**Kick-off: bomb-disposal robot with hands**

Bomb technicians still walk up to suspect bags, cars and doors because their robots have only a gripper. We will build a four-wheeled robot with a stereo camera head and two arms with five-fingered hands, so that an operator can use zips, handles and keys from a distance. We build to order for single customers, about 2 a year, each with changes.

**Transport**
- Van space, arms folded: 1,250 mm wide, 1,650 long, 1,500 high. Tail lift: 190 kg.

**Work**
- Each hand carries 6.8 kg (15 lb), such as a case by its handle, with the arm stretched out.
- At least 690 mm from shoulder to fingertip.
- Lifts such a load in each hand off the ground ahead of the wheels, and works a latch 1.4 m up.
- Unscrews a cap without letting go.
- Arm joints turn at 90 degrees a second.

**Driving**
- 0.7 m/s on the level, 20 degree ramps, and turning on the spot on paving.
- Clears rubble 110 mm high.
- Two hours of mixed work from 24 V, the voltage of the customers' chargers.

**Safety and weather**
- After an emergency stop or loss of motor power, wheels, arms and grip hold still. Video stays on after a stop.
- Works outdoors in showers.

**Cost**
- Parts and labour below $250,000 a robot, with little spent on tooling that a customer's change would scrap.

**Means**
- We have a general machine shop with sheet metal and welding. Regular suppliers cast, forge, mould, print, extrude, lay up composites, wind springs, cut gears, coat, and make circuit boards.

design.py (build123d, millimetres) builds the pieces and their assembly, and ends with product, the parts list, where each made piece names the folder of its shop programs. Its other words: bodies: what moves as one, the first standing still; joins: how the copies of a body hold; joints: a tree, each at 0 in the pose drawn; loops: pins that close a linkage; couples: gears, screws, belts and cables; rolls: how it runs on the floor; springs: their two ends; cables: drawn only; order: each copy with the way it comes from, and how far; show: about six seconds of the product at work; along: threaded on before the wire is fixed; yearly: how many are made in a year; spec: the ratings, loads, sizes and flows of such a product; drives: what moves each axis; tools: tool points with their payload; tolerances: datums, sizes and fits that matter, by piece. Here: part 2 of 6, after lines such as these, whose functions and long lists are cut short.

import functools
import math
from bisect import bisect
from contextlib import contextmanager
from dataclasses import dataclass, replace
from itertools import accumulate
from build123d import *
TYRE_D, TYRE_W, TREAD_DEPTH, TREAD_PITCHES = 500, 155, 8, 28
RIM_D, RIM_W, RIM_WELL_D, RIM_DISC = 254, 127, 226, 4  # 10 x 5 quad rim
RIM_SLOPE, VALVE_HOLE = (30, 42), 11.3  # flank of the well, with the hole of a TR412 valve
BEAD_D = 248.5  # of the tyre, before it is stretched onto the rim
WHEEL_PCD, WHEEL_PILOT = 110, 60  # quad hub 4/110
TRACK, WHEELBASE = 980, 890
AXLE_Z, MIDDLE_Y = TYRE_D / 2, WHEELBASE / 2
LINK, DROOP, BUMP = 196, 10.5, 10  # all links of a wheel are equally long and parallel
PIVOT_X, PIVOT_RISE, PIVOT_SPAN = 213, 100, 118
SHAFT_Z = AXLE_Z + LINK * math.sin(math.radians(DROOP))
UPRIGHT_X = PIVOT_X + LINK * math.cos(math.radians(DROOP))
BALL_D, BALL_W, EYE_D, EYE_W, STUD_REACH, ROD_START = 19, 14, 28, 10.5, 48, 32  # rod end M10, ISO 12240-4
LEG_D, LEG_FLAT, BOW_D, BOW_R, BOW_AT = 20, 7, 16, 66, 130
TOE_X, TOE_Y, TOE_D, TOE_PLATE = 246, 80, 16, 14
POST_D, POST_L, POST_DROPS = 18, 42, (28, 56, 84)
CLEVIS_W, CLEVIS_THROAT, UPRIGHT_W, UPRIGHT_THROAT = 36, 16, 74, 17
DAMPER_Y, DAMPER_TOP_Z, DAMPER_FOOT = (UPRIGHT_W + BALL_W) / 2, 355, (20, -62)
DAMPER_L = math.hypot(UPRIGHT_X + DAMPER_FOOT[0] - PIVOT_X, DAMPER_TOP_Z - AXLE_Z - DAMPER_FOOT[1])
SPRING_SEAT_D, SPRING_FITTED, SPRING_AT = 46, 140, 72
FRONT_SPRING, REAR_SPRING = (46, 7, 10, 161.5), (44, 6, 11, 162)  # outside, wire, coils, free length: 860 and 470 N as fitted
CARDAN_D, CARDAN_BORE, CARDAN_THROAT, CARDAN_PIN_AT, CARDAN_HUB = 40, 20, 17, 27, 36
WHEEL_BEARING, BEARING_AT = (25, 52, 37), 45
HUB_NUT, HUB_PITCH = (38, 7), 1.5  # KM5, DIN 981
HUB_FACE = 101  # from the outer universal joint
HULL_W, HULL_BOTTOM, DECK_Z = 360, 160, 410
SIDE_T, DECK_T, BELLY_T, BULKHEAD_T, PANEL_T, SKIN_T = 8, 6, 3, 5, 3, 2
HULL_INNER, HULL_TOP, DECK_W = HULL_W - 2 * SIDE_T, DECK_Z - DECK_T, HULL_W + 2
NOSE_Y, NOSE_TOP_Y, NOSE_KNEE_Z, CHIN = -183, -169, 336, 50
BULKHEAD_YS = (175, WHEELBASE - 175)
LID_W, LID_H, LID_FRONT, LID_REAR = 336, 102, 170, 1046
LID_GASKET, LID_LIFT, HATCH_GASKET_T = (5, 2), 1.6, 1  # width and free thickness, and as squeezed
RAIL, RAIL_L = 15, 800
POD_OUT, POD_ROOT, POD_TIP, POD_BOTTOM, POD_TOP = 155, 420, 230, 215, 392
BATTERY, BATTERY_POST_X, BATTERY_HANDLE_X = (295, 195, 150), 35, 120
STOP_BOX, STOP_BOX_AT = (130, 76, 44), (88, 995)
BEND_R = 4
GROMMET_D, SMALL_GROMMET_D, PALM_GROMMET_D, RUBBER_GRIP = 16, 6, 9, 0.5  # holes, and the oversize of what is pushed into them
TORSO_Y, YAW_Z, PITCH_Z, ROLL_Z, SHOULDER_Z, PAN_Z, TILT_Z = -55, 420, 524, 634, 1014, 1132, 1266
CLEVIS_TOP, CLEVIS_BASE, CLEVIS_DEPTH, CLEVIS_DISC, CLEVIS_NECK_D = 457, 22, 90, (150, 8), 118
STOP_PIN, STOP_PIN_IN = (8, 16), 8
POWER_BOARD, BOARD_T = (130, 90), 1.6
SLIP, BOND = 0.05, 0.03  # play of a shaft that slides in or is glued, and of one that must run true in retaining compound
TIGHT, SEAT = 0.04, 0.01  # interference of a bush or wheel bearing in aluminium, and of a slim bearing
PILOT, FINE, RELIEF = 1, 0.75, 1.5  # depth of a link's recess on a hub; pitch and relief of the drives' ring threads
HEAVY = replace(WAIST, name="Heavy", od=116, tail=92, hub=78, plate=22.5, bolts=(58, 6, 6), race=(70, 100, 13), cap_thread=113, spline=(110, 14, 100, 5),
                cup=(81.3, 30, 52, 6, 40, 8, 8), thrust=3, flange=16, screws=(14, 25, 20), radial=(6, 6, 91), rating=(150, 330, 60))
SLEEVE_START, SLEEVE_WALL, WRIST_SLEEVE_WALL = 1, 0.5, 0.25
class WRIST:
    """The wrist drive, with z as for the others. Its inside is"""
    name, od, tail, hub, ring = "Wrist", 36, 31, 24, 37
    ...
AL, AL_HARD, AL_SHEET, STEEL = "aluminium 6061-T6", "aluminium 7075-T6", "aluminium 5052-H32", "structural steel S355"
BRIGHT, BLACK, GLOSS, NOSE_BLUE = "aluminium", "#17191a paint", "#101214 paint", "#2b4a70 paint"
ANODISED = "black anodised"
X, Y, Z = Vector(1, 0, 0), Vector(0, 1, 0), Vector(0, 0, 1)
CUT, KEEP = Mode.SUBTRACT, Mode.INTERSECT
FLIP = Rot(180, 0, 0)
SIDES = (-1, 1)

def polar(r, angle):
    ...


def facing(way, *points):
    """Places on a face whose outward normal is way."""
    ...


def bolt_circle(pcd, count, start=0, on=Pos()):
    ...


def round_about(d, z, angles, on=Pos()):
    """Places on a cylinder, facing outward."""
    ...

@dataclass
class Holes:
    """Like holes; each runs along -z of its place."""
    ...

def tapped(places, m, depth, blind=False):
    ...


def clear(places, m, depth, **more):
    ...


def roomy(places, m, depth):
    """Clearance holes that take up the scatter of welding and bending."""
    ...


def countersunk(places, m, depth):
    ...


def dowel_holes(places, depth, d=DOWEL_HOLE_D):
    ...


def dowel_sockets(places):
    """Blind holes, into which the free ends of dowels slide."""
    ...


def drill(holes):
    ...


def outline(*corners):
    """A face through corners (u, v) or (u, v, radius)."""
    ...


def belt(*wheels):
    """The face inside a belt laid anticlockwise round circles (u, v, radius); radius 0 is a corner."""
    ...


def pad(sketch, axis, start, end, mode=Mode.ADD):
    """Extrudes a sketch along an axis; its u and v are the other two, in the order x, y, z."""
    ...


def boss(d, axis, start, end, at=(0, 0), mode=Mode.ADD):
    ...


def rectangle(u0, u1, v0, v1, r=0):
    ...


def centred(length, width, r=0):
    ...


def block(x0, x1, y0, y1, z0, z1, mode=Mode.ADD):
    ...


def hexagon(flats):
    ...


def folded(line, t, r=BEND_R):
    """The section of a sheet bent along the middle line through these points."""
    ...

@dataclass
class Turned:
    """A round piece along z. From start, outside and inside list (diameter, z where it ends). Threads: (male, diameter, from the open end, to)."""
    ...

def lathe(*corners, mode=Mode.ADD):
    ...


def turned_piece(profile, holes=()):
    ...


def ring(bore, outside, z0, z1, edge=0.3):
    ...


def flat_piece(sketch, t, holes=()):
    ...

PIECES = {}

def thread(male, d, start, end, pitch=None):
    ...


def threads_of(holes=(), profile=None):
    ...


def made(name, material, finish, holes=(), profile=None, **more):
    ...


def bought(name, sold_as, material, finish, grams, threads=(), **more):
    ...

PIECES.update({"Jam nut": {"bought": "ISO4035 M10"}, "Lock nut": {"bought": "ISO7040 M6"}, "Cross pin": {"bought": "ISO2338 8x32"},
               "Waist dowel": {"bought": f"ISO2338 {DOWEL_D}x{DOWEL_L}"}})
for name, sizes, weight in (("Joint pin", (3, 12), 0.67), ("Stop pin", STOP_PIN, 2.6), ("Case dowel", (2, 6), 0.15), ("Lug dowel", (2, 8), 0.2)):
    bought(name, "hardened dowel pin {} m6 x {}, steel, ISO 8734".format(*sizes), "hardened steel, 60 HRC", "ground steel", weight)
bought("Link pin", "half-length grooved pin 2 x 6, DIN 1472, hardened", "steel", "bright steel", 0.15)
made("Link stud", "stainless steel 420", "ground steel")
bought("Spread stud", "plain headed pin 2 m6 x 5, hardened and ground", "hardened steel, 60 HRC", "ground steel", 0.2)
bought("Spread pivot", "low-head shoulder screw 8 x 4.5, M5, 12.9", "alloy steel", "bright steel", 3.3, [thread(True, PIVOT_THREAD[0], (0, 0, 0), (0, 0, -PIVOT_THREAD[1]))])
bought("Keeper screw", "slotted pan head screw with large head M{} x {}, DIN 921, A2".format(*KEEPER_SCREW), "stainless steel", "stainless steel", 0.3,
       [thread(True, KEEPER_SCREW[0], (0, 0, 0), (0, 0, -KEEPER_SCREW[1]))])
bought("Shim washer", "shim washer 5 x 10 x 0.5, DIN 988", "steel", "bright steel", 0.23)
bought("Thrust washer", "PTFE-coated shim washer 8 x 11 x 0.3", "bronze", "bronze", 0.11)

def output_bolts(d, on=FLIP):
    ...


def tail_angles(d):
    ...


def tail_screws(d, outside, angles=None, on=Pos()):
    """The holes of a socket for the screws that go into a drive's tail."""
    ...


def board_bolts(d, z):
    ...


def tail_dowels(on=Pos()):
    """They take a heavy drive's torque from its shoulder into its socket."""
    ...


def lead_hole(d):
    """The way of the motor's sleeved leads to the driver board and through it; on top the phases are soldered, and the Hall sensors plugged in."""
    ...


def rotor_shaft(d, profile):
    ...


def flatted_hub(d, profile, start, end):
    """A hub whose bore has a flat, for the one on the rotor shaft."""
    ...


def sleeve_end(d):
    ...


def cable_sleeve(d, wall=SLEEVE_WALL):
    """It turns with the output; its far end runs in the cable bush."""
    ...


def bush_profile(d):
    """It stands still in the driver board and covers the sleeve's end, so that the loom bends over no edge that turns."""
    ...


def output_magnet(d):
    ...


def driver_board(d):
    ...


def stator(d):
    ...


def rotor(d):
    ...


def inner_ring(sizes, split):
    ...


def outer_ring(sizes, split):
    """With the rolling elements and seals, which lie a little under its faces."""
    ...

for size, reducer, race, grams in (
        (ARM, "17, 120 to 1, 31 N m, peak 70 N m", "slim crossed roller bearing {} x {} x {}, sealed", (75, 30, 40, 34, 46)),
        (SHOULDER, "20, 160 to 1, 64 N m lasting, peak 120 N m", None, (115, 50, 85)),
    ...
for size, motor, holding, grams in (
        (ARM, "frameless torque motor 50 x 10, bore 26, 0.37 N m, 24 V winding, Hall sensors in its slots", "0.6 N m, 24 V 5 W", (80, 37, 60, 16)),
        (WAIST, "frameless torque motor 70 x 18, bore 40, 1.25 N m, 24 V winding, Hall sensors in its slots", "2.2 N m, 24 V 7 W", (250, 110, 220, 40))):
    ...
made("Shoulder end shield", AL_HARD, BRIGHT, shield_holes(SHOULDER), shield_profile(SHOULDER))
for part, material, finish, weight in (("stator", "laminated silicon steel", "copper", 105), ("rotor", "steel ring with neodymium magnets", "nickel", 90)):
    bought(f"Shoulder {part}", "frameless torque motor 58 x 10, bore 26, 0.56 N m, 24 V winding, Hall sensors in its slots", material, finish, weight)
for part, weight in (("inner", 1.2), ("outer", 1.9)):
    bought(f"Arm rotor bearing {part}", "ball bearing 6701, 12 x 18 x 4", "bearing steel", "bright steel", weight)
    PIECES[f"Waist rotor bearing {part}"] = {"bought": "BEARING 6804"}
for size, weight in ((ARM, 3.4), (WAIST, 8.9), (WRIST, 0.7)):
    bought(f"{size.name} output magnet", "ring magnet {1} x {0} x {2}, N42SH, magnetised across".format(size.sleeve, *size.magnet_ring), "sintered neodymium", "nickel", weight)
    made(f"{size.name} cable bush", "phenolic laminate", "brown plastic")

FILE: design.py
# ---------------------------------------------------------------- wrist drive

WRIST_HOUSING = Turned(WRIST.reducer[1], [(WRIST.od, WRIST.step), (WRIST.tail - SLIP, WRIST.board)],
                       [(WRIST.reducer[0] + SLIP, WRIST.reducer[2]), (WRIST.motor[0] + SLIP, WRIST.stack1), (WRIST.motor[0] - 1.4, WRIST.shield),
                        (WRIST.ball[1] - 1.2, WRIST.rear_ball), (WRIST.ball[1] - SEAT, WRIST.floor), (17.6, WRIST.board)], edge=0.3)
REDUCER_SCREWS = (14, (90, 210, 330))  # z and angles of the screws that hold the reducer's case
WRIST_CASE_HOLES = [tapped(round_about(WRIST.reducer[0], *REDUCER_SCREWS), 3, 6, blind=True)]
WRIST_HOUSING_HOLES = [countersunk(round_about(WRIST.od, *REDUCER_SCREWS), 3, 3.5), tapped(round_about(WRIST.tail - SLIP, WRIST.radial[2], tail_angles(WRIST)), 3, 4, blind=True),
                       tapped(board_bolts(WRIST, WRIST.board), 2, 4.2, blind=True), lead_hole(WRIST)]
WRIST_SHAFT = Turned(10, [(WRIST.ball[0] - BOND, WRIST.reducer[2]), (10, WRIST.stack0 - 1.5), (WRIST.motor[4] + 1.6, WRIST.stack0 - 0.5), (WRIST.motor[4] - SLIP, WRIST.stack1 + 0.5),
                          (WRIST.ball_ring, WRIST.rear_ball), (WRIST.ball[0] + SEAT / 2, WRIST.floor)], [(WRIST.sleeve + 0.8, WRIST.floor)], edge=0.2)
SLEEVE_NOTCH = (1.8, 1)  # width and depth; it turns the slip ring of a wrist rotator
WRIST_OUTPUT_HOLES = [tapped(output_bolts(WRIST), 3, 6, blind=True)]


def make_wrist_drive_housing():
    return turned_piece(WRIST_HOUSING, WRIST_HOUSING_HOLES)


def make_wrist_rotor_shaft():
    return rotor_shaft(WRIST, WRIST_SHAFT)


def make_wrist_reducer_case():
    d, start, end = WRIST.reducer
    return turned_piece(Turned(start, [(d, end)], [(WRIST.hub + 0.05, 4), (27.1, 7), (WRIST.hub + 0.05, 9.1), (12.1, end)], edge=0.3), WRIST_CASE_HOLES)


def make_wrist_reducer_output():
    return turned_piece(Turned(0, [(WRIST.hub - SLIP, 4.05), (27, 6.95), (WRIST.hub - SLIP, 9)], [(WRIST.sleeve + SLIP, 9)], edge=0.3), WRIST_OUTPUT_HOLES)


def make_wrist_reducer_input():
    end = WRIST.reducer[2]
    return flatted_hub(WRIST, Turned(9.5, [(12, end)], [(WRIST.ball[0], end)], edge=0.3), WRIST_SHAFT.start, end - 1.5)


def make_wrist_stator():
    return stator(WRIST)


def make_wrist_rotor():
    return rotor(WRIST)


def make_wrist_rotor_bearing_inner():
    return inner_ring(WRIST.ball, WRIST.ball_ring)


def make_wrist_rotor_bearing_outer():
    return outer_ring(WRIST.ball, WRIST.ball_ring)


def make_wrist_cable_bush():
    return turned_piece(bush_profile(WRIST))


def make_wrist_output_magnet():
    return output_magnet(WRIST)


def make_wrist_cable_sleeve():
    end = sleeve_end(WRIST)
    with BuildPart() as sleeve:
        add(cable_sleeve(WRIST, WRIST_SLEEVE_WALL))
        pad(centred(2 * WRIST.sleeve, SLEEVE_NOTCH[0]), "z", end - SLEEVE_NOTCH[1], end, CUT)
    return sleeve.part


def make_wrist_driver_board():
    return driver_board(WRIST)


WRIST_REDUCER = "planetary and cycloidal reducer 30 mm, 304 to 1, 8 N m, hollow, with output bearing and a drag seal that holds 13.6 N m without power"
made("Wrist drive housing", AL_HARD, BRIGHT, WRIST_HOUSING_HOLES)
made("Wrist rotor shaft", "stainless steel 303", "stainless steel")
made("Wrist cable sleeve", "stainless steel 304", "stainless steel")
made("Wrist driver board", "FR4", "green plastic")
bought("Wrist reducer case", WRIST_REDUCER, "steel", "grey steel", 42, threads_of(WRIST_CASE_HOLES))
bought("Wrist reducer output", WRIST_REDUCER, "steel", "bright steel", 24, threads_of(WRIST_OUTPUT_HOLES))
bought("Wrist reducer input", WRIST_REDUCER, "steel", "bright steel", 6)
for part, material, finish, weight in (("stator", "laminated silicon steel", "copper", 19), ("rotor", "steel ring with neodymium magnets", "nickel", 5)):
    bought(f"Wrist {part}", "frameless torque motor 25 x 10, bore 11, 0.075 N m, 24 V winding, Hall sensors in its slots", material, finish, weight)
for part in ("inner", "outer"):
    bought(f"Wrist rotor bearing {part}", "ball bearing MR128, 8 x 12 x 3.5", "bearing steel", "bright steel", 0.5)

# ---------------------------------------------------------------- hull
# Flat pieces lie on z = 0. A hull side has u along the robot's y and v along its z.


def rear(y):
    return WHEELBASE - y


def both_ends(*spots):
    return [(y, z) for u, z in spots for y in (u, rear(u))]


def on_top(t, spots):
    return [Pos(u, v, t) for u, v in spots]


def corners_of(length, width):
    return [(a * length / 2, b * width / 2) for a in SIDES for b in SIDES]


EDGE_X = (HULL_W - SIDE_T) / 2
NOSE_SLANT = math.degrees(math.atan2(NOSE_TOP_Y - NOSE_Y, HULL_TOP - NOSE_KNEE_Z))
NOSE_H, NOSE_SCREWS = 75, (14, 48)
FRONT_DECK_SCREWS, REAR_DECK_SCREWS = (-140, -45, 50, 145), (195, 360, 525, 690, 855, 1020)
BRACKET_SPOTS = [(y, SHAFT_Z + rise) for y in (0, PIVOT_SPAN) for rise in (PIVOT_RISE, -PIVOT_RISE)] + [(DAMPER_Y, DAMPER_TOP_Z)]
BRACKET_SCREWS, MOTOR_PCD, MOTOR_PILOT = 22, 70, 50
PLUG_AT = (212, 378)
POD_WAYS, POD_WAY_D = both_ends((MIDDLE_Y - 70, 352)), 50  # for the cables into a pod
SIDE_HOLES = [Holes(on_top(SIDE_T, both_ends((0, SHAFT_Z))), MOTOR_PILOT + 0.4, SIDE_T),
              clear(on_top(SIDE_T, both_ends(*[(u, SHAFT_Z + v) for u, v in (polar(MOTOR_PCD / 2, 45 + 90 * k) for k in range(4))])), 6, SIDE_T),
              clear(on_top(SIDE_T, both_ends(*[(y + s * BRACKET_SCREWS / 2, z) for y, z in BRACKET_SPOTS for s in SIDES])), 6, SIDE_T),
              tapped(on_top(SIDE_T, both_ends(*[(-TOE_Y - (BALL_W + TOE_PLATE) / 2, SHAFT_Z - drop) for drop in POST_DROPS])), 6, SIDE_T),
              Holes(on_top(SIDE_T, POD_WAYS), POD_WAY_D, SIDE_T),
              Holes(on_top(SIDE_T, [PLUG_AT]), 16, SIDE_T),
              tapped(facing(Y, *[(y, HULL_TOP, SIDE_T / 2) for y in FRONT_DECK_SCREWS + REAR_DECK_SCREWS]), 4, 10, blind=True),
              tapped([Pos(y, NOSE_KNEE_Z, SIDE_T / 2) * Rot(0, 0, s * NOSE_SLANT) * Pos(0, v) * Rot(0, s * 90, 0) for y, s in ((NOSE_Y, -1), (rear(NOSE_Y), 1)) for v in NOSE_SCREWS], 4, 9, blind=True)]


def make_hull_side():
    nose = [(NOSE_TOP_Y, HULL_TOP), (NOSE_Y, NOSE_KNEE_Z), (NOSE_Y, HULL_BOTTOM + CHIN, BEND_R + BELLY_T), (NOSE_Y + CHIN, HULL_BOTTOM, BEND_R + BELLY_T)]
    return flat_piece(outline(*nose, *[(rear(c[0]), *c[1:]) for c in nose[::-1]]), SIDE_T, SIDE_HOLES)


BELLY_MITRE = BELLY_T / 2 * math.tan(math.radians(22.5))
BELLY_NOSE = [(NOSE_Y + BELLY_T / 2, NOSE_KNEE_Z - 1), (NOSE_Y + BELLY_T / 2, HULL_BOTTOM + CHIN + BELLY_MITRE), (NOSE_Y + CHIN + BELLY_MITRE, HULL_BOTTOM + BELLY_T / 2)]
BELLY_LINE = BELLY_NOSE + [(rear(y), z) for y, z in BELLY_NOSE[::-1]]
FLOOR_Z = HULL_BOTTOM + BELLY_T
STRAP_X, STRAP_W, STRAP_HALF, STRAP_FOOT = 80, 30, BATTERY[1] + SKIN_T / 2 + 0.5, 30
STRAP_BOLT = STRAP_HALF + 19
VENT_AT, VENT_COUNT, VENT_PITCH, VENT_D = (-125, 312), 7, 10, 5
DRAIN_SPAN, DRAIN_D = (HULL_INNER - 30, WHEELBASE - 200), 5
BELLY_HOLES = [clear(on_top(FLOOR_Z, [(x, MIDDLE_Y + y) for x, y in corners_of(2 * STRAP_X, 2 * STRAP_BOLT)]), 6, BELLY_T),
               Holes(on_top(FLOOR_Z, [(x, MIDDLE_Y + y) for x, y in corners_of(*DRAIN_SPAN)]), DRAIN_D, BELLY_T),
               Holes(facing(-Y, *[(VENT_AT[0] + (k - (VENT_COUNT - 1) / 2) * VENT_PITCH, NOSE_Y, VENT_AT[1]) for k in range(VENT_COUNT)]), VENT_D, BELLY_T)]


def make_belly_pan():
    with BuildPart() as pan:
        pad(folded(BELLY_LINE, BELLY_T), "x", -HULL_INNER / 2, HULL_INNER / 2)
        drill(BELLY_HOLES)
    return pan.part


def make_vent_membrane():
    return flat_piece(centred((VENT_COUNT + 1) * VENT_PITCH, 20), 0.5)


def make_panel_seal():
    """It closes the slit between the belly pan's edge and the nose or tail panel"""
    return flat_piece(centred(HULL_INNER, BELLY_T), 6)


def make_bulkhead():
    half, high = HULL_INNER / 2, HULL_TOP - FLOOR_Z
    with BuildPart() as wall:
        pad(outline((-half, 10), (10 - half, 0), (half - 10, 0), (half, 10), (half, high), (-half, high)), "z", 0, BULKHEAD_T)
        pad(rectangle(35 - half, half - 35, 40, high - 30, 25), "z", 0, BULKHEAD_T, CUT)
    return wall.part


POD_HEEL = SKIN_T / 2 * math.sin(math.atan2(POD_ROOT - POD_TIP, 2 * POD_OUT))
POD_LINE = [(POD_HEEL, -POD_ROOT / 2), (POD_OUT, -POD_TIP / 2), (POD_OUT, POD_TIP / 2), (POD_HEEL, POD_ROOT / 2)]
HATCH_PLAN = (16, 15)  # inset from the pod's wall, corner radius
HATCH_SCREWS = [(x, s * y) for x, y in ((26, 160), (POD_OUT - 26, 96)) for s in SIDES]
CONTROLLER, CONTROLLER_X = (100, 150, 42), 78
CONTROLLER_SCREWS = corners_of(CONTROLLER[0] - 20, CONTROLLER[1] + 14)


def pod_plan(inset, r):
    slope = (POD_ROOT - POD_TIP) / 2 / POD_OUT
    half = lambda x: POD_ROOT / 2 - slope * x - inset * math.hypot(1, slope)
    x0, x1 = max(inset, 0), POD_OUT - inset
    return outline((x0, -half(x0), r / 3), (x1, -half(x1), r), (x1, half(x1), r), (x0, half(x0), r / 3))


def make_pod_wall():
    with BuildPart() as wall:
        pad(folded(POD_LINE, SKIN_T), "z", POD_BOTTOM + BULKHEAD_T, POD_TOP - BULKHEAD_T)
    return wall.part


POD_FLOOR_HOLES = [tapped(on_top(BULKHEAD_T, [(CONTROLLER_X + x, y) for x, y in CONTROLLER_SCREWS]), 4, BULKHEAD_T)]
POD_ROOF_HOLES = [tapped(on_top(BULKHEAD_T, HATCH_SCREWS), 4, BULKHEAD_T)]
POD_HATCH_HOLES = [clear(on_top(PANEL_T, HATCH_SCREWS), 4, PANEL_T)]


def make_pod_floor():
    return flat_piece(pod_plan(-5, 9), BULKHEAD_T, POD_FLOOR_HOLES)


def pod_window():
    return Pos(CONTROLLER_X, 0) * centred(CONTROLLER[0] + 6, CONTROLLER[1] + 30, 5)


def make_pod_roof():
    with BuildPart() as roof:
        pad(pod_plan(-5, 9), "z", 0, BULKHEAD_T)
        pad(pod_window(), "z", 0, BULKHEAD_T, CUT)
        drill(POD_ROOF_HOLES)
    return roof.part


def make_pod_hatch():
    return flat_piece(pod_plan(*HATCH_PLAN), PANEL_T, POD_HATCH_HOLES)

def make_hatch_gasket():
    with BuildPart() as gasket:
        pad(pod_plan(*HATCH_PLAN), "z", 0, HATCH_GASKET_T)
        pad(pod_window(), "z", 0, HATCH_GASKET_T, CUT)
        drill(POD_HATCH_HOLES)
    return gasket.part


def make_pod_grommet():
    return turned_piece(Turned(-SIDE_T - 1, [(POD_WAY_D + RUBBER_GRIP, 0), (POD_WAY_D + 6, 2)], [(POD_WAY_D - 4, 2)]))


YAW_MOUNT_D, YAW_FLANGE_D, YAW_FLANGE_T, YAW_RIM_D, YAW_LUG_W = 124, 172, 8, 132, 54
YAW_SCREWS = [Rot(0, 0, angle) * Pos(76, s * 15) for angle in range(0, 360, 90) for s in SIDES]
BEACON, BEACON_AT = (44, 34, 24), (146, -112)
BEACON_SCREWS = [(-14, 0), (14, 0)]
FRONT_DECK_HOLES = [roomy(on_top(DECK_T, [(s * EDGE_X, y) for s in SIDES for y in FRONT_DECK_SCREWS]), 4, DECK_T),
                    Holes([Pos(0, TORSO_Y, DECK_T)], YAW_MOUNT_D + 0.5, DECK_T), tapped([Pos(0, TORSO_Y, DECK_T) * p for p in YAW_SCREWS], 6, DECK_T),
                    clear([Pos(*BEACON_AT) * Pos(*p) * FLIP for p in BEACON_SCREWS], 3, DECK_T), Holes(on_top(DECK_T, [BEACON_AT]), GROMMET_D, DECK_T)]


def make_front_deck():
    return flat_piece(rectangle(-DECK_W / 2, DECK_W / 2, NOSE_TOP_Y + 1.5, BULKHEAD_YS[0], 2), DECK_T, FRONT_DECK_HOLES)


# What stands on the rear deck, under the lid: place, and length, width and height without the mounting ears
DECK_UNITS = {"Computer": ((0, 330), (200, 150, 60)), "Radio": ((-85, 585), (90, 110, 35)), "Contactor": ((90, 850), (50, 50, 62)), "Main fuse": ((-90, 850), (44, 80, 32)),
              "Branch fuses": ((0, 850), (70, 80, 32)), "Brake resistor": ((126, 330), (40, 90, 26))}
POWER_BOARD_AT, STANDOFF_H = (65, 600), 8
POWER_BOARD_SCREWS = corners_of(POWER_BOARD[0] - 10, POWER_BOARD[1] - 10)
POWER_PLUGS = {"battery": (-30, 34), "ground": (0, 34), "contactor": (28, 34), "trunk": (28, -35), "computer": (-14, -38), "lamp": (-27, -38), "switches": (-44, -38),
               "radio": (-58, -22), "stop": (-58, 20), "meter": (46, 37), "resistor": (14, 37)}
TRUNK_PEGS = [(POWER_PLUGS["trunk"][0] + s * 19.42, POWER_PLUGS["trunk"][1] - 2.33) for s in SIDES]  # Mega-Fit header, 2 x 6
DECK_WINDOWS = (215, 470, 730, 965)
RAIL_X, LID_Y = LID_W / 2 - SKIN_T - RAIL / 2, (LID_FRONT + LID_REAR) / 2
RAIL_SCREWS, LID_SCREWS, LID_SCREW_Z = (-380, -20, 380), (-340, 20, 340), 8


def unit_ears(size):
    return [(0, s * (size[1] / 2 + 7)) for s in SIDES]


REAR_DECK_HOLES = [roomy(on_top(DECK_T, [(s * EDGE_X, y) for s in SIDES for y in REAR_DECK_SCREWS]), 4, DECK_T),
                   tapped(on_top(DECK_T, [(s * RAIL_X, LID_Y + y) for s in SIDES for y in RAIL_SCREWS]
                                 + [(at[0] + x, at[1] + y) for at, size in DECK_UNITS.values() for x, y in unit_ears(size)]), 4, DECK_T),
                   tapped([Pos(*POWER_BOARD_AT) * p for p in on_top(DECK_T, POWER_BOARD_SCREWS)], 3, DECK_T)]


def make_rear_deck():
    with BuildPart() as deck:
        pad(rectangle(-DECK_W / 2, DECK_W / 2, BULKHEAD_YS[0], rear(NOSE_TOP_Y + 1.5), 2), "z", 0, DECK_T)
        for y in DECK_WINDOWS:
            pad(Pos(0, y) * centred(260, 40 if y == DECK_WINDOWS[0] else 84, 15), "z", 0, DECK_T, CUT)
        drill(REAR_DECK_HOLES)
    return deck.part


LID_RAIL_HOLES = [clear(on_top(RAIL, [(0, y) for y in RAIL_SCREWS]), 4, RAIL), tapped(facing(X, *[(RAIL / 2, y, LID_LIFT + LID_SCREW_Z) for y in LID_SCREWS]), 4, RAIL)]


def make_lid_rail():
    return flat_piece(centred(RAIL, RAIL_L), RAIL, LID_RAIL_HOLES)


LID_L, LID_BEND_R = LID_REAR - LID_FRONT, 2
LID_RELIEF = LID_BEND_R + SKIN_T + 1
TOGGLE_XS, TOGGLE_Z = (-122, -100, -78), 56
STOP_BOX_SCREWS = corners_of(STOP_BOX[0] - 16, STOP_BOX[1] - 16)
STOP_ON_LID = Pos(STOP_BOX_AT[0], STOP_BOX_AT[1] - LID_Y, LID_H - SKIN_T) * FLIP
LID_HOLES = [roomy([p for s in SIDES for p in facing(X * s, *[(s * LID_W / 2, y, LID_SCREW_Z) for y in LID_SCREWS])], 4, SKIN_T),
             Holes(facing(-Y, *[(x, -LID_L / 2, TOGGLE_Z) for x in TOGGLE_XS]), 6.2, SKIN_T),
             clear([STOP_ON_LID * Pos(*p) for p in STOP_BOX_SCREWS], 3, SKIN_T), Holes([STOP_ON_LID], GROMMET_D, SKIN_T)]


def make_lid():
    channel = lambda w: folded([((SKIN_T - w) / 2, 0), ((SKIN_T - w) / 2, LID_H - SKIN_T / 2), ((w - SKIN_T) / 2, LID_H - SKIN_T / 2), ((w - SKIN_T) / 2, 0)], SKIN_T, LID_BEND_R)
    with BuildPart() as lid:
        pad(channel(LID_W), "y", LID_RELIEF - LID_L / 2, LID_L / 2 - LID_RELIEF)
        pad(channel(LID_L), "x", LID_RELIEF - LID_W / 2, LID_W / 2 - LID_RELIEF)
        drill(LID_HOLES)
    return lid.part


def make_lid_corner():
    """Welded into the slit between two of the lid's flanges"""
    return flat_piece(centred(LID_RELIEF, LID_RELIEF), LID_H)


def make_lid_gasket():
    inside = [size - 2 * SKIN_T for size in (LID_W, LID_L)]
    with BuildPart() as gasket:
        pad(centred(*[size + 2 * LID_GASKET[0] for size in inside], 3), "z", 0, LID_GASKET[1])
        pad(centred(*inside, 3), "z", 0, LID_GASKET[1], CUT)
    return gasket.part


def make_lid_mat():
    x, y = LID_W / 2 - 6, LID_L / 2 - 6
    notch_x, notch_y = STOP_BOX_AT[0] - STOP_BOX[0] / 2 - 2, STOP_BOX_AT[1] - LID_Y - STOP_BOX[1] / 2 - 2
    return flat_piece(outline((-x, -y, 6), (x, -y, 6), (x, notch_y, 3), (notch_x, notch_y, 6), (notch_x, y, 3), (-x, y, 6)), SKIN_T)


STOP_BUTTON_X, STOP_WALL = 12, 3


def make_stop_box():
    length, width, high = STOP_BOX
    with BuildPart() as box:
        pad(centred(length, width, 8), "z", 0, high)
        fillet(box.edges().group_by(Axis.Z)[-1], 3)
        pad(centred(length - 2 * STOP_WALL, width - 2 * STOP_WALL, 5), "z", 0, high - STOP_WALL, CUT)
        for at in STOP_BOX_SCREWS:
            boss(11, "z", 0, high - STOP_WALL, at)
            boss(2.3, "z", 0, 10, at, CUT)
        boss(22.4, "z", 0, high, (STOP_BUTTON_X, 0), CUT)  # 22 mm panel cut-out, IEC 60947-5
    return box.part


# Nose and tail panels: u across the robot, v up the slant.
NOSE_CAMERA_V, SONAR_AT, ISOLATOR_AT, CHARGE_AT = 46, (76, 36), (70, 34), (-70, 34)
PANEL_SCREWS = roomy(on_top(PANEL_T, [(s * EDGE_X, v) for s in SIDES for v in NOSE_SCREWS]), 4, PANEL_T)
BEZEL_SCREWS = [(s * 40, NOSE_CAMERA_V + 13) for s in SIDES]
NOSE_PANEL_HOLES = [PANEL_SCREWS, Holes(on_top(PANEL_T, [(0, NOSE_CAMERA_V), SONAR_AT]), 18.2, PANEL_T), tapped(on_top(PANEL_T, BEZEL_SCREWS), 3, PANEL_T)]
TAIL_PANEL_HOLES = [PANEL_SCREWS, Holes(on_top(PANEL_T, [ISOLATOR_AT, CHARGE_AT]), 22.2, PANEL_T)]
CAMERA_BEZEL_HOLES = [clear(on_top(SKIN_T, BEZEL_SCREWS), 3, SKIN_T), Holes([Pos(0, NOSE_CAMERA_V, SKIN_T)], 18.2, SKIN_T)]


def make_nose_panel():
    return flat_piece(rectangle(-DECK_W / 2, DECK_W / 2, 0, NOSE_H, 3), PANEL_T, NOSE_PANEL_HOLES)


def make_tail_panel():
    return flat_piece(rectangle(-DECK_W / 2, DECK_W / 2, 0, NOSE_H, 3), PANEL_T, TAIL_PANEL_HOLES)


def make_camera_bezel():
    half = [(16, NOSE_CAMERA_V - 16, 12), (16, NOSE_CAMERA_V + 1, 3), (50, NOSE_CAMERA_V + 1, 3), (50, NOSE_H - 3, 3)]
    return flat_piece(outline(*half, *[(-u, v, r) for u, v, r in half[::-1]]), SKIN_T, CAMERA_BEZEL_HOLES)


STRAP_PAD, STRAP_GAP = 6, 4  # the foam under a strap, free and squeezed
STRAP_SIDE = [(STRAP_HALF, BATTERY[2] + STRAP_GAP + SKIN_T / 2), (STRAP_HALF, SKIN_T / 2), (STRAP_HALF + STRAP_FOOT, SKIN_T / 2)]
STRAP_LINE = [(-y, z) for y, z in STRAP_SIDE[::-1]] + STRAP_SIDE
STRAP_HOLES = [roomy(on_top(SKIN_T, [(0, s * STRAP_BOLT) for s in SIDES]), 6, SKIN_T)]


def make_battery_strap():
    with BuildPart() as strap:
        pad(folded(STRAP_LINE, SKIN_T, LID_BEND_R), "x", -STRAP_W / 2, STRAP_W / 2)
        drill(STRAP_HOLES)
    return strap.part


def make_power_board():
    return flat_piece(centred(*POWER_BOARD), BOARD_T, [Holes(on_top(BOARD_T, POWER_BOARD_SCREWS), 3.2, BOARD_T), Holes(on_top(BOARD_T, TRUNK_PEGS), 3, BOARD_T)])


made("Hull side", AL_SHEET, BLACK, SIDE_HOLES)
for name, holes in (("Belly pan", ()), ("Bulkhead", ()), ("Pod wall", ()), ("Pod floor", POD_FLOOR_HOLES), ("Pod roof", POD_ROOF_HOLES), ("Pod hatch", ()), ("Lid", ()), ("Tail panel", ())):
    made(name, AL_SHEET, BLACK, holes)
made("Front deck", AL, BLACK, FRONT_DECK_HOLES)
made("Rear deck", AL, BLACK, REAR_DECK_HOLES)
made("Nose panel", AL_SHEET, NOSE_BLUE, NOSE_PANEL_HOLES)
made("Camera bezel", AL_SHEET, "#56749c paint")
made("Lid rail", AL, BRIGHT, LID_RAIL_HOLES)
made("Lid corner", AL, BLACK)
for name in ("Lid mat", "Lid gasket", "Hatch gasket"):
    made(name, "rubber EPDM", "black rubber")
bought("Panel seal", "self-adhesive closed-cell foam strip 344 x 6 x 3", "foam", "black rubber", 1)
bought("Vent membrane", "self-adhesive water-repellent polyester vent mesh 80 x 20", "fabric", "white plastic", 0.5)
bought("Pod grommet", "push-in cable grommet for a hole of 50, bore 46", "rubber", "black rubber", 6)
made("Stop box", "PA12", "black plastic")
made("Battery strap", AL_SHEET, BRIGHT)
made("Power board", "FR4", "green plastic")

# ---------------------------------------------------------------- bought electrics


def make_battery():
    with BuildPart() as pack:
        pad(centred(*BATTERY[:2], 8), "z", 0, BATTERY[2])
        fillet(pack.edges().group_by(Axis.Z)[-1], 4)
        for s in SIDES:
            boss(20, "z", BATTERY[2], BATTERY[2] + 10, (s * BATTERY_POST_X, 0))
            pad(Pos(0, BATTERY[2]) * folded([(-60, -1), (-42, 12), (42, 12), (60, -1)], 2, 8), "x", s * BATTERY_HANDLE_X - 12, s * BATTERY_HANDLE_X + 12)
    return pack.part


def make_battery_pad():
    return flat_piece(centred(360, 60), 25)


def make_strap_pad():
    return flat_piece(centred(STRAP_W, 370), STRAP_PAD)


def cased_unit(size, ears, fins=0):
    length, width, high = size
    with BuildPart() as unit:
        pad(centred(length, width + 26, 4), "z", 0, 3)
        pad(centred(length, width, 4), "z", 3, high)
        for k in range(fins):
            pad(Pos((k - (fins - 1) / 2) * 12, 0) * centred(7, width), "z", high - 8, high, CUT)
        drill([clear(on_top(3, ears), 4, 3)])
    return unit.part


def deck_unit(name, fins=0):
    return cased_unit(DECK_UNITS[name][1], unit_ears(DECK_UNITS[name][1]), fins)


def make_computer():
    return deck_unit("Computer", 15)


def make_radio():
    return deck_unit("Radio", 6)


def make_contactor():
    return deck_unit("Contactor")


def make_main_fuse():
    return deck_unit("Main fuse")


def make_branch_fuses():
    return deck_unit("Branch fuses")


def make_brake_resistor():
    return deck_unit("Brake resistor", 2)


def make_traction_controller():
    return cased_unit(CONTROLLER, CONTROLLER_SCREWS, 7)


def make_board_standoff():
    with BuildPart() as post:
        pad(hexagon(5.5), "z", 0, STANDOFF_H)
        boss(3, "z", -6, 0)
        boss(3, "z", 2, STANDOFF_H, mode=CUT)
    return post.part


def panel_nut(bore, flats, high):
    with BuildPart() as nut:
        pad(hexagon(flats), "z", 0, high)
        Hole(bore / 2)
    return nut.part


def make_toggle_switch():
    with BuildPart() as switch:
        pad(centred(13, 8), "z", -SKIN_T - 12, -SKIN_T)
        lathe((0, -SKIN_T), (3, -SKIN_T), (3, 6), (1.3, 6), (2, 19, 1.5), (0, 19))
    return switch.part


def make_toggle_nut():
    return panel_nut(6, 9, 2)


def make_stop_button():
    with BuildPart() as button:
        lathe((0, -34), (11, -34), (11, 0), (15, 0), (15, 6), (10, 6), (10, 11), (20, 11), (20, 20, 4), (0, 23))
    return button.part


def make_nose_camera():
    with BuildPart() as camera:
        lathe((0, -34), (9, -34), (9, 0), (13, 0), (13, 9), (10, 9), (8, 5), (0, 6))
    return camera.part


def make_range_sensor():
    with BuildPart() as sensor:
        lathe((0, -34), (9, -34), (9, 0), (12, 0), (12, 2), (8, 2), (8, 0.5), (0, 0.5))
    return sensor.part


def make_isolator():
    with BuildPart() as switch:
        lathe((0, -40), (11, -40), (11, 0), (20, 0), (20, 8, 2), (0, 8))
        pad(centred(38, 9, 3), "z", 8, 22)
    return switch.part


def make_charge_socket():
    return turned_piece(Turned(-26, [(22, 0), (30, 3), (25, 14)]))


def make_panel_nut_m16():
    return panel_nut(16, 20, 4)


def make_panel_nut_m18():
    return panel_nut(18, 22, 4)


def make_panel_nut_m22():
    return panel_nut(22, 27, 5)


def make_aerial_plug():
    return turned_piece(Turned(-SIDE_T - 8, [(16, 0), (28, 4), (22, 16), (28, 40), (22, 50), (26, 66), (14, 76)], edge=1))


def make_vent_plug():
    return turned_piece(Turned(-SIDE_T - 8, [(16, 0), (24, 8)], edge=1))


AERIAL_AT, AERIAL_L, AERIAL_SWING = (-POD_OUT - HULL_W / 2 - SKIN_T / 2, 400, 360), 270, 48


def make_aerial():
    """Its foot is stuck to the pod's wall at x = 0; the whip lies folded over the hatch."""
    with BuildPart() as aerial:
        pad(centred(44, 36, 5), "x", -6, 0)
        boss(22, "z", -12, 58, (-16, 0))
        with Locations(Pos(-16, 0, 48) * Rot(0, 0, AERIAL_SWING) * Rot(0, 86, 0)):
            Cone(8, 6, AERIAL_L - 25, align=(Align.CENTER, Align.CENTER, Align.MIN))
    return aerial.part


BEACON_HOLES = [tapped([Pos(*p) * FLIP for p in BEACON_SCREWS], 3, 8, blind=True)]


def make_status_lamp():
    with BuildPart() as lamp:
        pad(centred(*BEACON[:2], 4), "z", 0, BEACON[2])
        drill(BEACON_HOLES)
    return lamp.part


def make_status_lamp_lens():
    with BuildPart() as lens:
        pad(rectangle(-14, 14, -15, -1, 4), "z", BEACON[2], BEACON[2] + 5)
        fillet(lens.edges().group_by(Axis.Z)[-1], 2)
    return lens.part


def bush_thread(d, start, end):
    return [thread(True, d, (0, 0, start), (0, 0, end), 1)]


bought("Battery", "lithium iron phosphate battery 24 V 60 Ah, 120 A, with protection board, thermistor and two strap handles", "plastic case", "dark grey plastic", 16000)
bought("Battery pad", "self-adhesive closed-cell foam pad 360 x 60 x 25", "foam", "black rubber", 35)
bought("Strap pad", "self-adhesive closed-cell foam strip 370 x 30 x 6", "foam", "black rubber", 10)
bought("Computer", "fanless vehicle computer 24 V 45 W with two CAN ports and three camera ports", "aluminium", "dark grey paint", 1900)
bought("Radio", "data and video radio 24 V 10 W with stop relay", "aluminium", "dark grey paint", 420)
bought("Contactor", "sealed contactor 250 A, coil 24 V 2 W", "plastic", "black plastic", 330)
bought("Main fuse", "covered two-way fuse holder with a main fuse 200 A and a charging fuse 30 A, 32 V", "plastic", "black plastic", 110)
bought("Branch fuses", "covered four-way fuse holder, 32 V: 50 A, 50 A and 80 A on one bar, and 10 A on its own", "plastic", "black plastic", 180)
bought("Brake resistor", "aluminium-housed wire-wound brake resistor 3.3 ohm, for pulses of 2 kJ", "aluminium", BRIGHT, 170)
bought("Traction controller", "two-channel brushless motor controller 24 V, 2 x 25 A, CAN, with brake outputs", "aluminium", ANODISED, 650)
bought("Board standoff", "hexagon standoff M3 x 8, male and female", "brass", "nickel", 1.6, [thread(True, 3, (0, 0, 0), (0, 0, -6)), thread(False, 3, (0, 0, STANDOFF_H), (0, 0, 2))])
bought("Toggle switch", "sealed toggle switch 28 V 5 A, bush M6", "steel", "chrome", 6, [thread(True, 6, (0, 0, -SKIN_T), (0, 0, 6), FINE)])
bought("Toggle nut", "switch nut M6 x 0.75", "brass", "chrome", 0.6, [thread(False, 6, (0, 0, 0), (0, 0, 2), FINE)])
bought("Stop button", "one-piece emergency stop switch 22 mm, twist release, 1 NC, 24 V 3 A", "plastic", "#d0202a plastic", 40, bush_thread(22, 0, -14))
bought("Nose camera", "bullet camera M18, 24 V 1 W", "aluminium", "blackened steel", 35, bush_thread(18, 0, -20))
bought("Range sensor", "ultrasonic range sensor M18, 24 V 0.5 W", "plastic", "black plastic", 22, bush_thread(18, 0, -20))
bought("Isolator", "battery isolator switch 32 V 250 A, bush M22", "plastic", "#d0202a plastic", 70, bush_thread(22, 0, -14))
bought("Charge socket", "capped charging socket 2 poles 30 A, bush M22", "aluminium", "black plastic", 35, bush_thread(22, 0, -14))
bought("Aerial plug", "bulkhead coaxial socket M16 with its plug", "brass", "#7d8c6c paint", 110, bush_thread(16, 0, -SIDE_T - 8))
bought("Vent plug", "breather vent M16", "plastic", "black plastic", 7, bush_thread(16, 0, -SIDE_T - 8))
bought("Aerial", "folding whip aerial on an adhesive foot", "plastic", "black plastic", 95)
for bore, high in ((16, 4), (18, 4), (22, 5)):
    bought(f"Panel nut M{bore}", f"flat locking nut M{bore} x 1", "brass", "nickel", bore / 3, [thread(False, bore, (0, 0, 0), (0, 0, high), 1)])
bought("Status lamp", "LED status lamp 24 V 0.5 W, yellow", "plastic", "black plastic", 35, threads_of(BEACON_HOLES))
bought("Status lamp lens", "LED status lamp 24 V 0.5 W, yellow", "plastic", "#e8e030 plastic", 2)

# ---------------------------------------------------------------- suspension and wheels
# x points outward, y toward the middle of the vehicle.

BRACKET_REACH = PIVOT_X - HULL_W / 2
CLEVIS_EAR = (CLEVIS_W - BALL_W) / 2


def clevis_holes(*spots):
    return [Holes(facing(-Y, *[(x, -CLEVIS_W / 2, z) for x, z in spots]), 10.1, CLEVIS_EAR), tapped(facing(Y, *[(x, CLEVIS_W / 2, z) for x, z in spots]), 10, CLEVIS_EAR)]


PIVOT_BRACKET_HOLES = [*clevis_holes((0, 0)), tapped(facing(-X, *[(-BRACKET_REACH, s * BRACKET_SCREWS / 2, 0) for s in SIDES]), 6, 12, blind=True)]


def make_pivot_bracket():
    with BuildPart() as bracket:
        pad(belt((0, 0, 14), (-BRACKET_REACH, 14, 0), (-BRACKET_REACH, -14, 0)), "y", -CLEVIS_W / 2, CLEVIS_W / 2)
        block(-CLEVIS_THROAT, 15, -BALL_W / 2, BALL_W / 2, -15, 15, CUT)
        drill(PIVOT_BRACKET_HOLES)
    return bracket.part


ROD_L = LINK - 2 * ROD_START
WISHBONE_LEG = Turned(0, [(LEG_D, ROD_L)], edge=1)
TOE_LINK = Turned(0, [(TOE_D, ROD_L)], edge=0.5)
ROD_HOLES = [tapped([FLIP, Pos(0, 0, ROD_L)], 10, 19, blind=True)]
BOW_FEEDS = (PIVOT_SPAN - LEG_FLAT - BOW_R, BOW_AT - ROD_START - BOW_R)
BOW_HOLES = [tapped(facing(-X, (ROD_START, PIVOT_SPAN, 0)), 10, 19, blind=True)]


def make_wishbone_leg():
    with BuildPart() as leg:
        revolve(WISHBONE_LEG.sketch(), Axis.Z)
        pad(Pos(0, BOW_AT - ROD_START) * centred(LEG_D, 22), "y", LEG_FLAT, LEG_D, CUT)  # seat of the bow
        drill(ROD_HOLES)
    return leg.part


def make_wishbone_bow():
    with BuildPart() as bow:
        with BuildLine():
            FilletPolyline((BOW_AT, LEG_FLAT), (BOW_AT, PIVOT_SPAN), (ROD_START, PIVOT_SPAN), radius=BOW_R)
        with BuildSketch(Plane((BOW_AT, LEG_FLAT, 0), z_dir=Y)):
            Circle(BOW_D / 2)
        sweep()
        drill(BOW_HOLES)
    return bow.part


def make_toe_link():
    return turned_piece(TOE_LINK, ROD_HOLES)


TOE_POST = Turned(0, [(POST_D, POST_L)], [(6.6, POST_L)])
TOE_FOOT = HULL_W / 2 + POST_L - TOE_X
TOE_PLATE_HOLES = [clear(facing(X, *[(TOE_FOOT + 10, 0, -drop) for drop in POST_DROPS]), 6, 10), tapped(facing(Y, (0, TOE_PLATE / 2, 0)), 10, TOE_PLATE)]


def make_toe_post():
    return turned_piece(TOE_POST)


def make_toe_plate():
    low = -POST_DROPS[-1] - 10
    with BuildPart() as plate:
        pad(outline((TOE_FOOT, low), (TOE_FOOT + 10, low, 3), (TOE_FOOT + 10, -12, 7), (12, -12, 11), (12, 12, 11), (TOE_FOOT, 12, 6)), "y", -TOE_PLATE / 2, TOE_PLATE / 2)
        drill(TOE_PLATE_HOLES)
    return plate.part


def make_rod_end():
    with BuildPart() as end:
        boss(EYE_D, "y", -EYE_W / 2, EYE_W / 2)
        chamfer(end.edges().filter_by(GeomType.CIRCLE), 1)
        boss(10, "x", 11, STUD_REACH)
        Sphere(BALL_D / 2 + 0.05, rotation=(90, 0, 0), mode=CUT)
    return end.part


def make_rod_end_ball():
    with BuildPart() as ball:
        Sphere(BALL_D / 2, rotation=(90, 0, 0))
        Box(BALL_D + 1, BALL_W, BALL_D + 1, mode=KEEP)
        boss(10, "y", -BALL_W, BALL_W, mode=CUT)
    return ball.part


BEARING_END = BEARING_AT + WHEEL_BEARING[2]
UPRIGHT_BACK, UPRIGHT_FRONT, TOE_ARM = BEARING_AT - 3, BEARING_END + 6, TOE_X - PIVOT_X
UPRIGHT_BORE = WHEEL_BEARING[1] - TIGHT
CIRCLIP_GROOVE = (55, 2.15)  # DIN 472, 52 x 2
UPRIGHT_HOLES = [*clevis_holes((0, PIVOT_RISE), (0, -PIVOT_RISE)), tapped(facing(-Y, (TOE_ARM, BALL_W / 2 - TOE_Y, 0)), 10, 20, blind=True),
                 tapped(facing(Y, *[(DAMPER_FOOT[0], UPRIGHT_W / 2, s * DAMPER_FOOT[1]) for s in SIDES]), 10, 20, blind=True)]


def make_upright():
    """Alike above and below, so that it serves all four wheels."""
    top = PIVOT_RISE + 14
    half = [(UPRIGHT_FRONT, 36, 6), (14, top, 14), (-14, top, 13), (-14, 86, 13), (8, 46, 11), (UPRIGHT_BACK, 34, 11)]
    with BuildPart() as upright:
        pad(outline(*half, *[(x, -z, r) for x, z, r in half[::-1]]), "y", -UPRIGHT_W / 2, UPRIGHT_W / 2)
        pad(rectangle(TOE_ARM - 12, 66, -12, 12, 10), "y", BALL_W / 2 - TOE_Y, -UPRIGHT_W / 2)
        for s in SIDES:
            block(-15, 60, -BALL_W / 2, BALL_W / 2, s * (PIVOT_RISE - UPRIGHT_THROAT), s * top, CUT)
            for t in SIDES:
                block(-15, 60, t * CLEVIS_W / 2, t * UPRIGHT_W, s * 76, s * top, CUT)
        boss(WHEEL_BEARING[1] - 6, "x", UPRIGHT_BACK - 1, UPRIGHT_FRONT, mode=CUT)
        boss(UPRIGHT_BORE, "x", BEARING_AT, UPRIGHT_FRONT, mode=CUT)
        boss(CIRCLIP_GROOVE[0], "x", BEARING_END, BEARING_END + CIRCLIP_GROOVE[1], mode=CUT)
        drill(UPRIGHT_HOLES)
    return upright.part


HUB_THREAD = (CARDAN_HUB + 0.5, BEARING_AT - 1)
WHEEL_HUB = Turned(CARDAN_THROAT + 1, [(CARDAN_BORE - 0.03, HUB_THREAD[0]), (WHEEL_BEARING[0], HUB_THREAD[1]), (WHEEL_BEARING[0] - 2.2, HUB_THREAD[1] + RELIEF),
                                       (WHEEL_BEARING[0] + 0.01, BEARING_END), (32, HUB_FACE - 10), (WHEEL_PCD + 22, HUB_FACE), (WHEEL_PILOT - 0.1, HUB_FACE + 5)],
                   threads=[(True, WHEEL_BEARING[0], *HUB_THREAD)], edge=0.5, pitch=HUB_PITCH)
WHEEL_HUB_HOLES = [tapped(bolt_circle(WHEEL_PCD, 4, 45, Pos(0, 0, HUB_FACE)), 10, 10), Holes(round_about(CARDAN_BORE, CARDAN_PIN_AT, [90]), 7.98, CARDAN_BORE, ream=True)]


def make_wheel_hub():
    return turned_piece(WHEEL_HUB, WHEEL_HUB_HOLES)


def make_hub_nut():
    """It clamps the two inner rings of the wheel bearing against the hub's shoulder"""
    with BuildPart() as nut:
        add(ring(WHEEL_BEARING[0], HUB_NUT[0], -HUB_NUT[1], 0, 0.6))
        for angle in range(0, 360, 90):
            pad(Rot(0, 0, angle) * Pos(HUB_NUT[0] / 2, 0) * centred(4, 5), "z", -HUB_NUT[1], 0, CUT)
    return nut.part


def make_wheel_bearing_inner():
    return inner_ring(WHEEL_BEARING, 34)


def make_wheel_bearing_outer():
    return outer_ring(WHEEL_BEARING, 34)


def make_circlip():
    with BuildPart() as clip:
        boss(CIRCLIP_GROOVE[0], "z", 0, 2)
        boss(46.5, "z", 0, 2, (1, 0), CUT)
        block(20, 30, -5, 5, 0, 2, CUT)
    return clip.part


def cardan_fork(on):
    """The two ears of a universal joint, on the x axis of on; their hub lies toward its +z."""
    with BuildPart(mode=Mode.PRIVATE) as fork:
        pad(belt((0, 0, 10), (10, CARDAN_THROAT, 0), (-10, CARDAN_THROAT, 0)), "x", -CARDAN_D / 2, CARDAN_D / 2)
        block(-13, 13, -11, 11, -11, CARDAN_THROAT, CUT)
        boss(CARDAN_D, "z", CARDAN_THROAT, CARDAN_THROAT + 5)
        boss(12.1, "x", -CARDAN_D, CARDAN_D, mode=CUT)
    return on * fork.part


def make_cardan_yoke():
    with BuildPart() as yoke:
        add(cardan_fork(Pos()))
        boss(33, "z", CARDAN_THROAT, CARDAN_HUB)
        boss(CARDAN_BORE, "z", CARDAN_THROAT, CARDAN_HUB, mode=CUT)
        boss(8, "y", -CARDAN_D, CARDAN_D, (0, CARDAN_PIN_AT), CUT)
    return yoke.part


def make_cardan_cross():
    with BuildPart() as cross:
        Box(16, 16, 16)
        for axis in "xy":
            boss(15, axis, -12.95, 12.95)
            boss(12, axis, -CARDAN_D / 2, CARDAN_D / 2)
    return cross.part


def make_cardan_shaft():
    with BuildPart() as shaft:
        add([cardan_fork(Rot(0, 0, 90)), cardan_fork(Pos(0, 0, LINK) * FLIP * Rot(0, 0, 90))])
        revolve(Turned(CARDAN_THROAT + 2, [(36, 52), (28, 76), (38, 84), (34, LINK - CARDAN_THROAT - 2)], edge=1).sketch(), Axis.Z)
    return shaft.part


def make_cardan_boot():
    return ring(28, 38, 52, 76, 1.5)


MOTOR_D, MOTOR_L = 90, 116
MOTOR_REACH = PIVOT_X - HULL_INNER / 2
MOTOR_HOLES = [tapped(bolt_circle(MOTOR_PCD, 4, 45), 6, 14, blind=True)]


def make_traction_motor():
    with BuildPart() as motor:
        revolve(Turned(-MOTOR_L, [(70, 20 - MOTOR_L), (MOTOR_D, -58), (82, 0), (MOTOR_PILOT, 4)], edge=1).sketch(), Axis.Z)
        boss(36, "z", -6, 4, mode=CUT)
        boss(CARDAN_BORE + 0.1, "z", -40, 0, mode=CUT)
        boss(40.1, "z", -40, -30, mode=CUT)
        drill(MOTOR_HOLES)
    return motor.part


def make_traction_motor_shaft():
    return turned_piece(Turned(-39.95, [(40, -30.05), (CARDAN_BORE - 0.02, MOTOR_REACH - CARDAN_THROAT - 1)]),
                        [Holes(round_about(CARDAN_BORE, MOTOR_REACH - CARDAN_PIN_AT, [90]), 7.98, CARDAN_BORE)])


DAMPER_THREAD = 30


def damper_eye(z):
    boss(26, "y", -6, 6, (0, z))
    boss(16.1, "y", -6, 6, (0, z), CUT)


def make_damper_body():
    with BuildPart() as body:
        revolve(Turned(10, [(11, 24), (DAMPER_THREAD, SPRING_AT + 8), (28, 170)]).sketch(), Axis.Z)
        damper_eye(0)
        boss(10.1, "z", 150, 170, mode=CUT)
        boss(24.1, "z", 82, 138, mode=CUT)
        boss(10.1, "z", 138, 150, mode=CUT)
    return body.part


def make_damper_rod():
    seat = SPRING_AT + SPRING_FITTED
    with BuildPart() as rod:
        revolve(Turned(102, [(24, 118), (10, seat), (SPRING_SEAT_D, seat + 5), (11, DAMPER_L - 10)]).sketch(), Axis.Z)
        damper_eye(DAMPER_L)
    return rod.part

def make_damper_bush():
    with BuildPart() as bush:
        boss(16, "y", -BALL_W / 2, BALL_W / 2)
        for s in SIDES:
            boss(20, "y", s * 6.05, s * BALL_W / 2)
        boss(10, "y", -BALL_W, BALL_W, mode=CUT)
    return bush.part


def make_preload_ring():
    return ring(DAMPER_THREAD, SPRING_SEAT_D, -8, 0, 0.6)


def coil_spring(outside, wire):
    """The sleeve that its coils fill"""
    with BuildPart() as spring:
        boss(outside, "z", 0, SPRING_FITTED)
        Hole(outside / 2 - wire)
    return spring.part


def make_front_spring():
    return coil_spring(*FRONT_SPRING[:2])


def make_rear_spring():
    return coil_spring(*REAR_SPRING[:2])


RIM_FACE = UPRIGHT_X + HUB_FACE - TRACK / 2
VALVE_SEAT, = facing((RIM_SLOPE[0] - RIM_SLOPE[1], 0, (RIM_D - RIM_WELL_D) / 2), ((RIM_D + RIM_WELL_D) / 4, 0, sum(RIM_SLOPE) / 2))
RIM_HOLES = [clear(bolt_circle(WHEEL_PCD, 4, 45, Pos(0, 0, RIM_FACE + RIM_DISC)), 10, RIM_DISC), Holes(bolt_circle(176, 8, 22.5, Pos(0, 0, RIM_FACE + RIM_DISC)), 28, RIM_DISC),
             Holes([VALVE_SEAT * Pos(0, 0, 4.5)], VALVE_HOLE, 5)]


def make_rim():
    seat, well, half, t = RIM_D / 2, RIM_WELL_D / 2, RIM_W / 2, 3
    low, high = RIM_SLOPE
    side = [(well, low), (seat, high), (seat, half), (seat + 12, half), (seat + 12, half + t), (seat - t, half + t), (seat - t, high + 2), (well - t, low + 2)]
    with BuildPart() as rim:
        lathe(*side, *[(r, -z) for r, z in side[::-1]])
        lathe((WHEEL_PILOT / 2, RIM_FACE), (well - 1, RIM_FACE), (well - 1, RIM_FACE + RIM_DISC), (WHEEL_PILOT / 2, RIM_FACE + RIM_DISC))
        drill(RIM_HOLES)
    return rim.part


def make_tyre_valve():
    return turned_piece(Turned(-3, [(16, 0), (VALVE_HOLE + 1.2, 3.6), (14, 8), (10, 15), (7.7, 20), (9.5, 30)], edge=0.5))


def tyre_section(under):
    """The tyre's section, so far under the tops of its knobs."""
    top, half = TYRE_D / 2 - under, TYRE_W / 2 - under / 3
    side = [(top, 22, 80), (top - 16, half - 2, 30 - under), (190, half, 90), (RIM_D / 2 + 14, RIM_W / 2), (BEAD_D / 2, RIM_W / 2)]
    return Plane.XZ * outline(*side, *[(c[0], -c[1], *c[2:]) for c in side[::-1]])


def make_tyre():
    pitch = 360 / TREAD_PITCHES
    centre = outline((-19, -15), (19, -15), (19, -4), (12, -4), (12, 4), (19, 4), (19, 15), (-19, 15), (-19, 4), (-12, 4), (-12, -4), (-19, -4))
    rows = [(centre, 0)] + [(rectangle(-18, 18, s * 25, s * 48), pitch / 2) for s in SIDES] + [(rectangle(-15, 15, s * 56, s * 80), 0) for s in SIDES]
    knobs = []
    for sketch, start in rows:
        with BuildPart() as knob:
            pad(sketch, "x", TYRE_D / 2 - 42, TYRE_D)
            extrude(tyre_section(0), amount=25, both=True, mode=KEEP)
        knobs += [knob.part.rotate(Axis.Z, start + k * pitch) for k in range(TREAD_PITCHES)]
    air = [(TYRE_D / 2 - 16, 20), (TYRE_D / 2 - 32, 62), (185, 68), (RIM_D / 2, 50), (BEAD_D / 2 - 1, 50)]
    with BuildPart() as tyre:
        revolve(Rot(0, 0, pitch / 2) * tyre_section(TREAD_DEPTH), Axis.Z)
        lathe(*air, *[(r, -z) for r, z in air[::-1]], mode=CUT)
        add(knobs)
    return tyre.part


made("Pivot bracket", AL_HARD, BRIGHT, PIVOT_BRACKET_HOLES)
made("Wishbone leg", STEEL, GLOSS, ROD_HOLES)
made("Wishbone bow", STEEL, GLOSS, BOW_HOLES)
made("Toe link", AL_HARD, ANODISED, ROD_HOLES)
made("Toe post", AL, BRIGHT)
made("Toe plate", AL_HARD, ANODISED, TOE_PLATE_HOLES)
made("Upright", AL, ANODISED, UPRIGHT_HOLES)
made("Wheel hub", "alloy steel 42CrMo4", "zinc steel", WHEEL_HUB_HOLES, WHEEL_HUB)
bought("Hub nut", "self-locking slotted shaft nut M25 x 1.5, 38 x 7", "steel", "zinc steel", 32, [thread(False, WHEEL_BEARING[0], (0, 0, 0), (0, 0, -HUB_NUT[1]), HUB_PITCH)])
made("Front spring", "spring steel", BLACK)
made("Rear spring", "spring steel", BLACK)
ROD_END = "lined spherical rod end ISO 12240-4 series K with M10 stud"
bought("Rod end", ROD_END, "zinc steel", "zinc steel", 37.1, [thread(True, 10, (STUD_REACH, 0, 0), (19, 0, 0))])
bought("Rod end ball", ROD_END, "bearing steel", "chrome", 16.9)
for name, weight in (("Wheel bearing inner", 110), ("Wheel bearing outer", 200)):
    bought(name, "sealed double-row wheel bearing 25 x 52 x 37", "bearing steel", "bright steel", weight)
bought("Circlip", "bore circlip DIN 472 52 x 2, groove 55 x 2.15", "spring steel", "blackened steel", 9, flexible=True)
for name, material, finish, weight in (("yoke", "steel", "bright steel", 160), ("cross", "steel", "blackened steel", 70), ("shaft", "steel", "bright steel", 680), ("boot", "rubber", "black rubber", 12)):
    bought(f"Cardan {name}", "cardan shaft 40 x 196 with two needle universal joints, bores 20, 150 N m", material, finish, weight)
TRACTION_MOTOR = "flat brushless planetary gear motor 90 mm, 24 V 250 W, 100 to 1, 32 rpm, 64 N m at 13 A, peak 120 N m at 25 A, with encoder and a brake that holds 80 N m at the output"
bought("Traction motor", TRACTION_MOTOR, "steel", ANODISED, 2900, threads_of(MOTOR_HOLES))
bought("Traction motor shaft", TRACTION_MOTOR, "steel", "bright steel", 220)
for name, finish, weight in (("body", ANODISED, 260), ("rod", "blackened steel", 170), ("bush", "bright steel", 14)):
    bought(f"Damper {name}", "coil-over oil damper, 270 between eyes, stroke 40", "steel", finish, weight)
PIECES["Damper body"]["threads"] = bush_thread(DAMPER_THREAD, 24, SPRING_AT + 8)
bought("Preload ring", "spring preload ring M30 x 1", "aluminium", ANODISED, 20, [thread(False, DAMPER_THREAD, (0, 0, -8), (0, 0, 0), 1)])
bought("Rim", "quad rim 10 x 5, 4/110", "aluminium", BLACK, 1350)
bought("Tyre valve", "snap-in tubeless valve TR412 with core and cap", "rubber EPDM", "black rubber", 8)
bought("Tyre", "tubeless knobbly quad tyre 20 x 6-10", "rubber", "black rubber", 4100)

# ---------------------------------------------------------------- waist, column and shoulder bar
# A piece that holds a drive's tail is drawn in that drive's coordinates, unless it says where the drive lies.

YAW_FLANGE, YAW_MOUNT_END = YAW_Z - DECK_Z, HEAVY.radial[2] + 13
YAW_CLOCK = Rot(0, 0, 90)  # the trunk leaves the clevis base between two of the drive's screws
YAW_MOUNT = Turned(YAW_FLANGE - YAW_FLANGE_T, [(YAW_FLANGE_D, YAW_FLANGE), (YAW_MOUNT_D, YAW_MOUNT_END)], [(HEAVY.od + 1, HEAVY.step), (HEAVY.tail, YAW_MOUNT_END)], edge=0.6)
# A pin in the torso plate and one in the clevis base meet at 173 degrees each way
YAW_STOP_R = 67
YAW_FACE = Pos(0, 0, YAW_FLANGE - YAW_FLANGE_T) * FLIP
CLEVIS_H = CLEVIS_TOP - YAW_Z
CLEVIS_SILL = CLEVIS_H - CLEVIS_BASE
YAW_STOPS = (YAW_FACE * Pos(-YAW_STOP_R, 0), Pos(0, YAW_STOP_R, CLEVIS_SILL - CLEVIS_DISC[1]) * FLIP)
YAW_CUP_SCREWS = [Pos(*polar(55, angle)) for angle in (60, 120, 240, 300)]  # between the drive's screws and dowels
YAW_MOUNT_HOLES = [tail_screws(HEAVY, YAW_MOUNT_D), clear([YAW_FACE * p for p in YAW_SCREWS], 6, YAW_FLANGE_T), dowel_holes(YAW_STOPS[:1], YAW_FLANGE_T, STOP_PIN[0] - 0.02),
                   dowel_sockets(tail_dowels(FLIP)), tapped([Pos(0, 0, YAW_MOUNT_END) * p for p in YAW_CUP_SCREWS], 3, 6, blind=True)]


def make_torso_plate():
    with BuildPart() as plate:
        revolve(YAW_MOUNT.sketch(), Axis.Z)
        with BuildSketch() as lugs:
            Circle(YAW_RIM_D / 2)
            add([centred(YAW_LUG_W, 2 * YAW_FLANGE_D), centred(2 * YAW_FLANGE_D, YAW_LUG_W)])
            fillet(lugs.vertices().filter_by(lambda v: math.hypot(v.X, v.Y) < YAW_FLANGE_D / 2), 8)
        extrude(amount=YAW_FLANGE_D, mode=KEEP)
        drill(YAW_MOUNT_HOLES)
    return plate.part
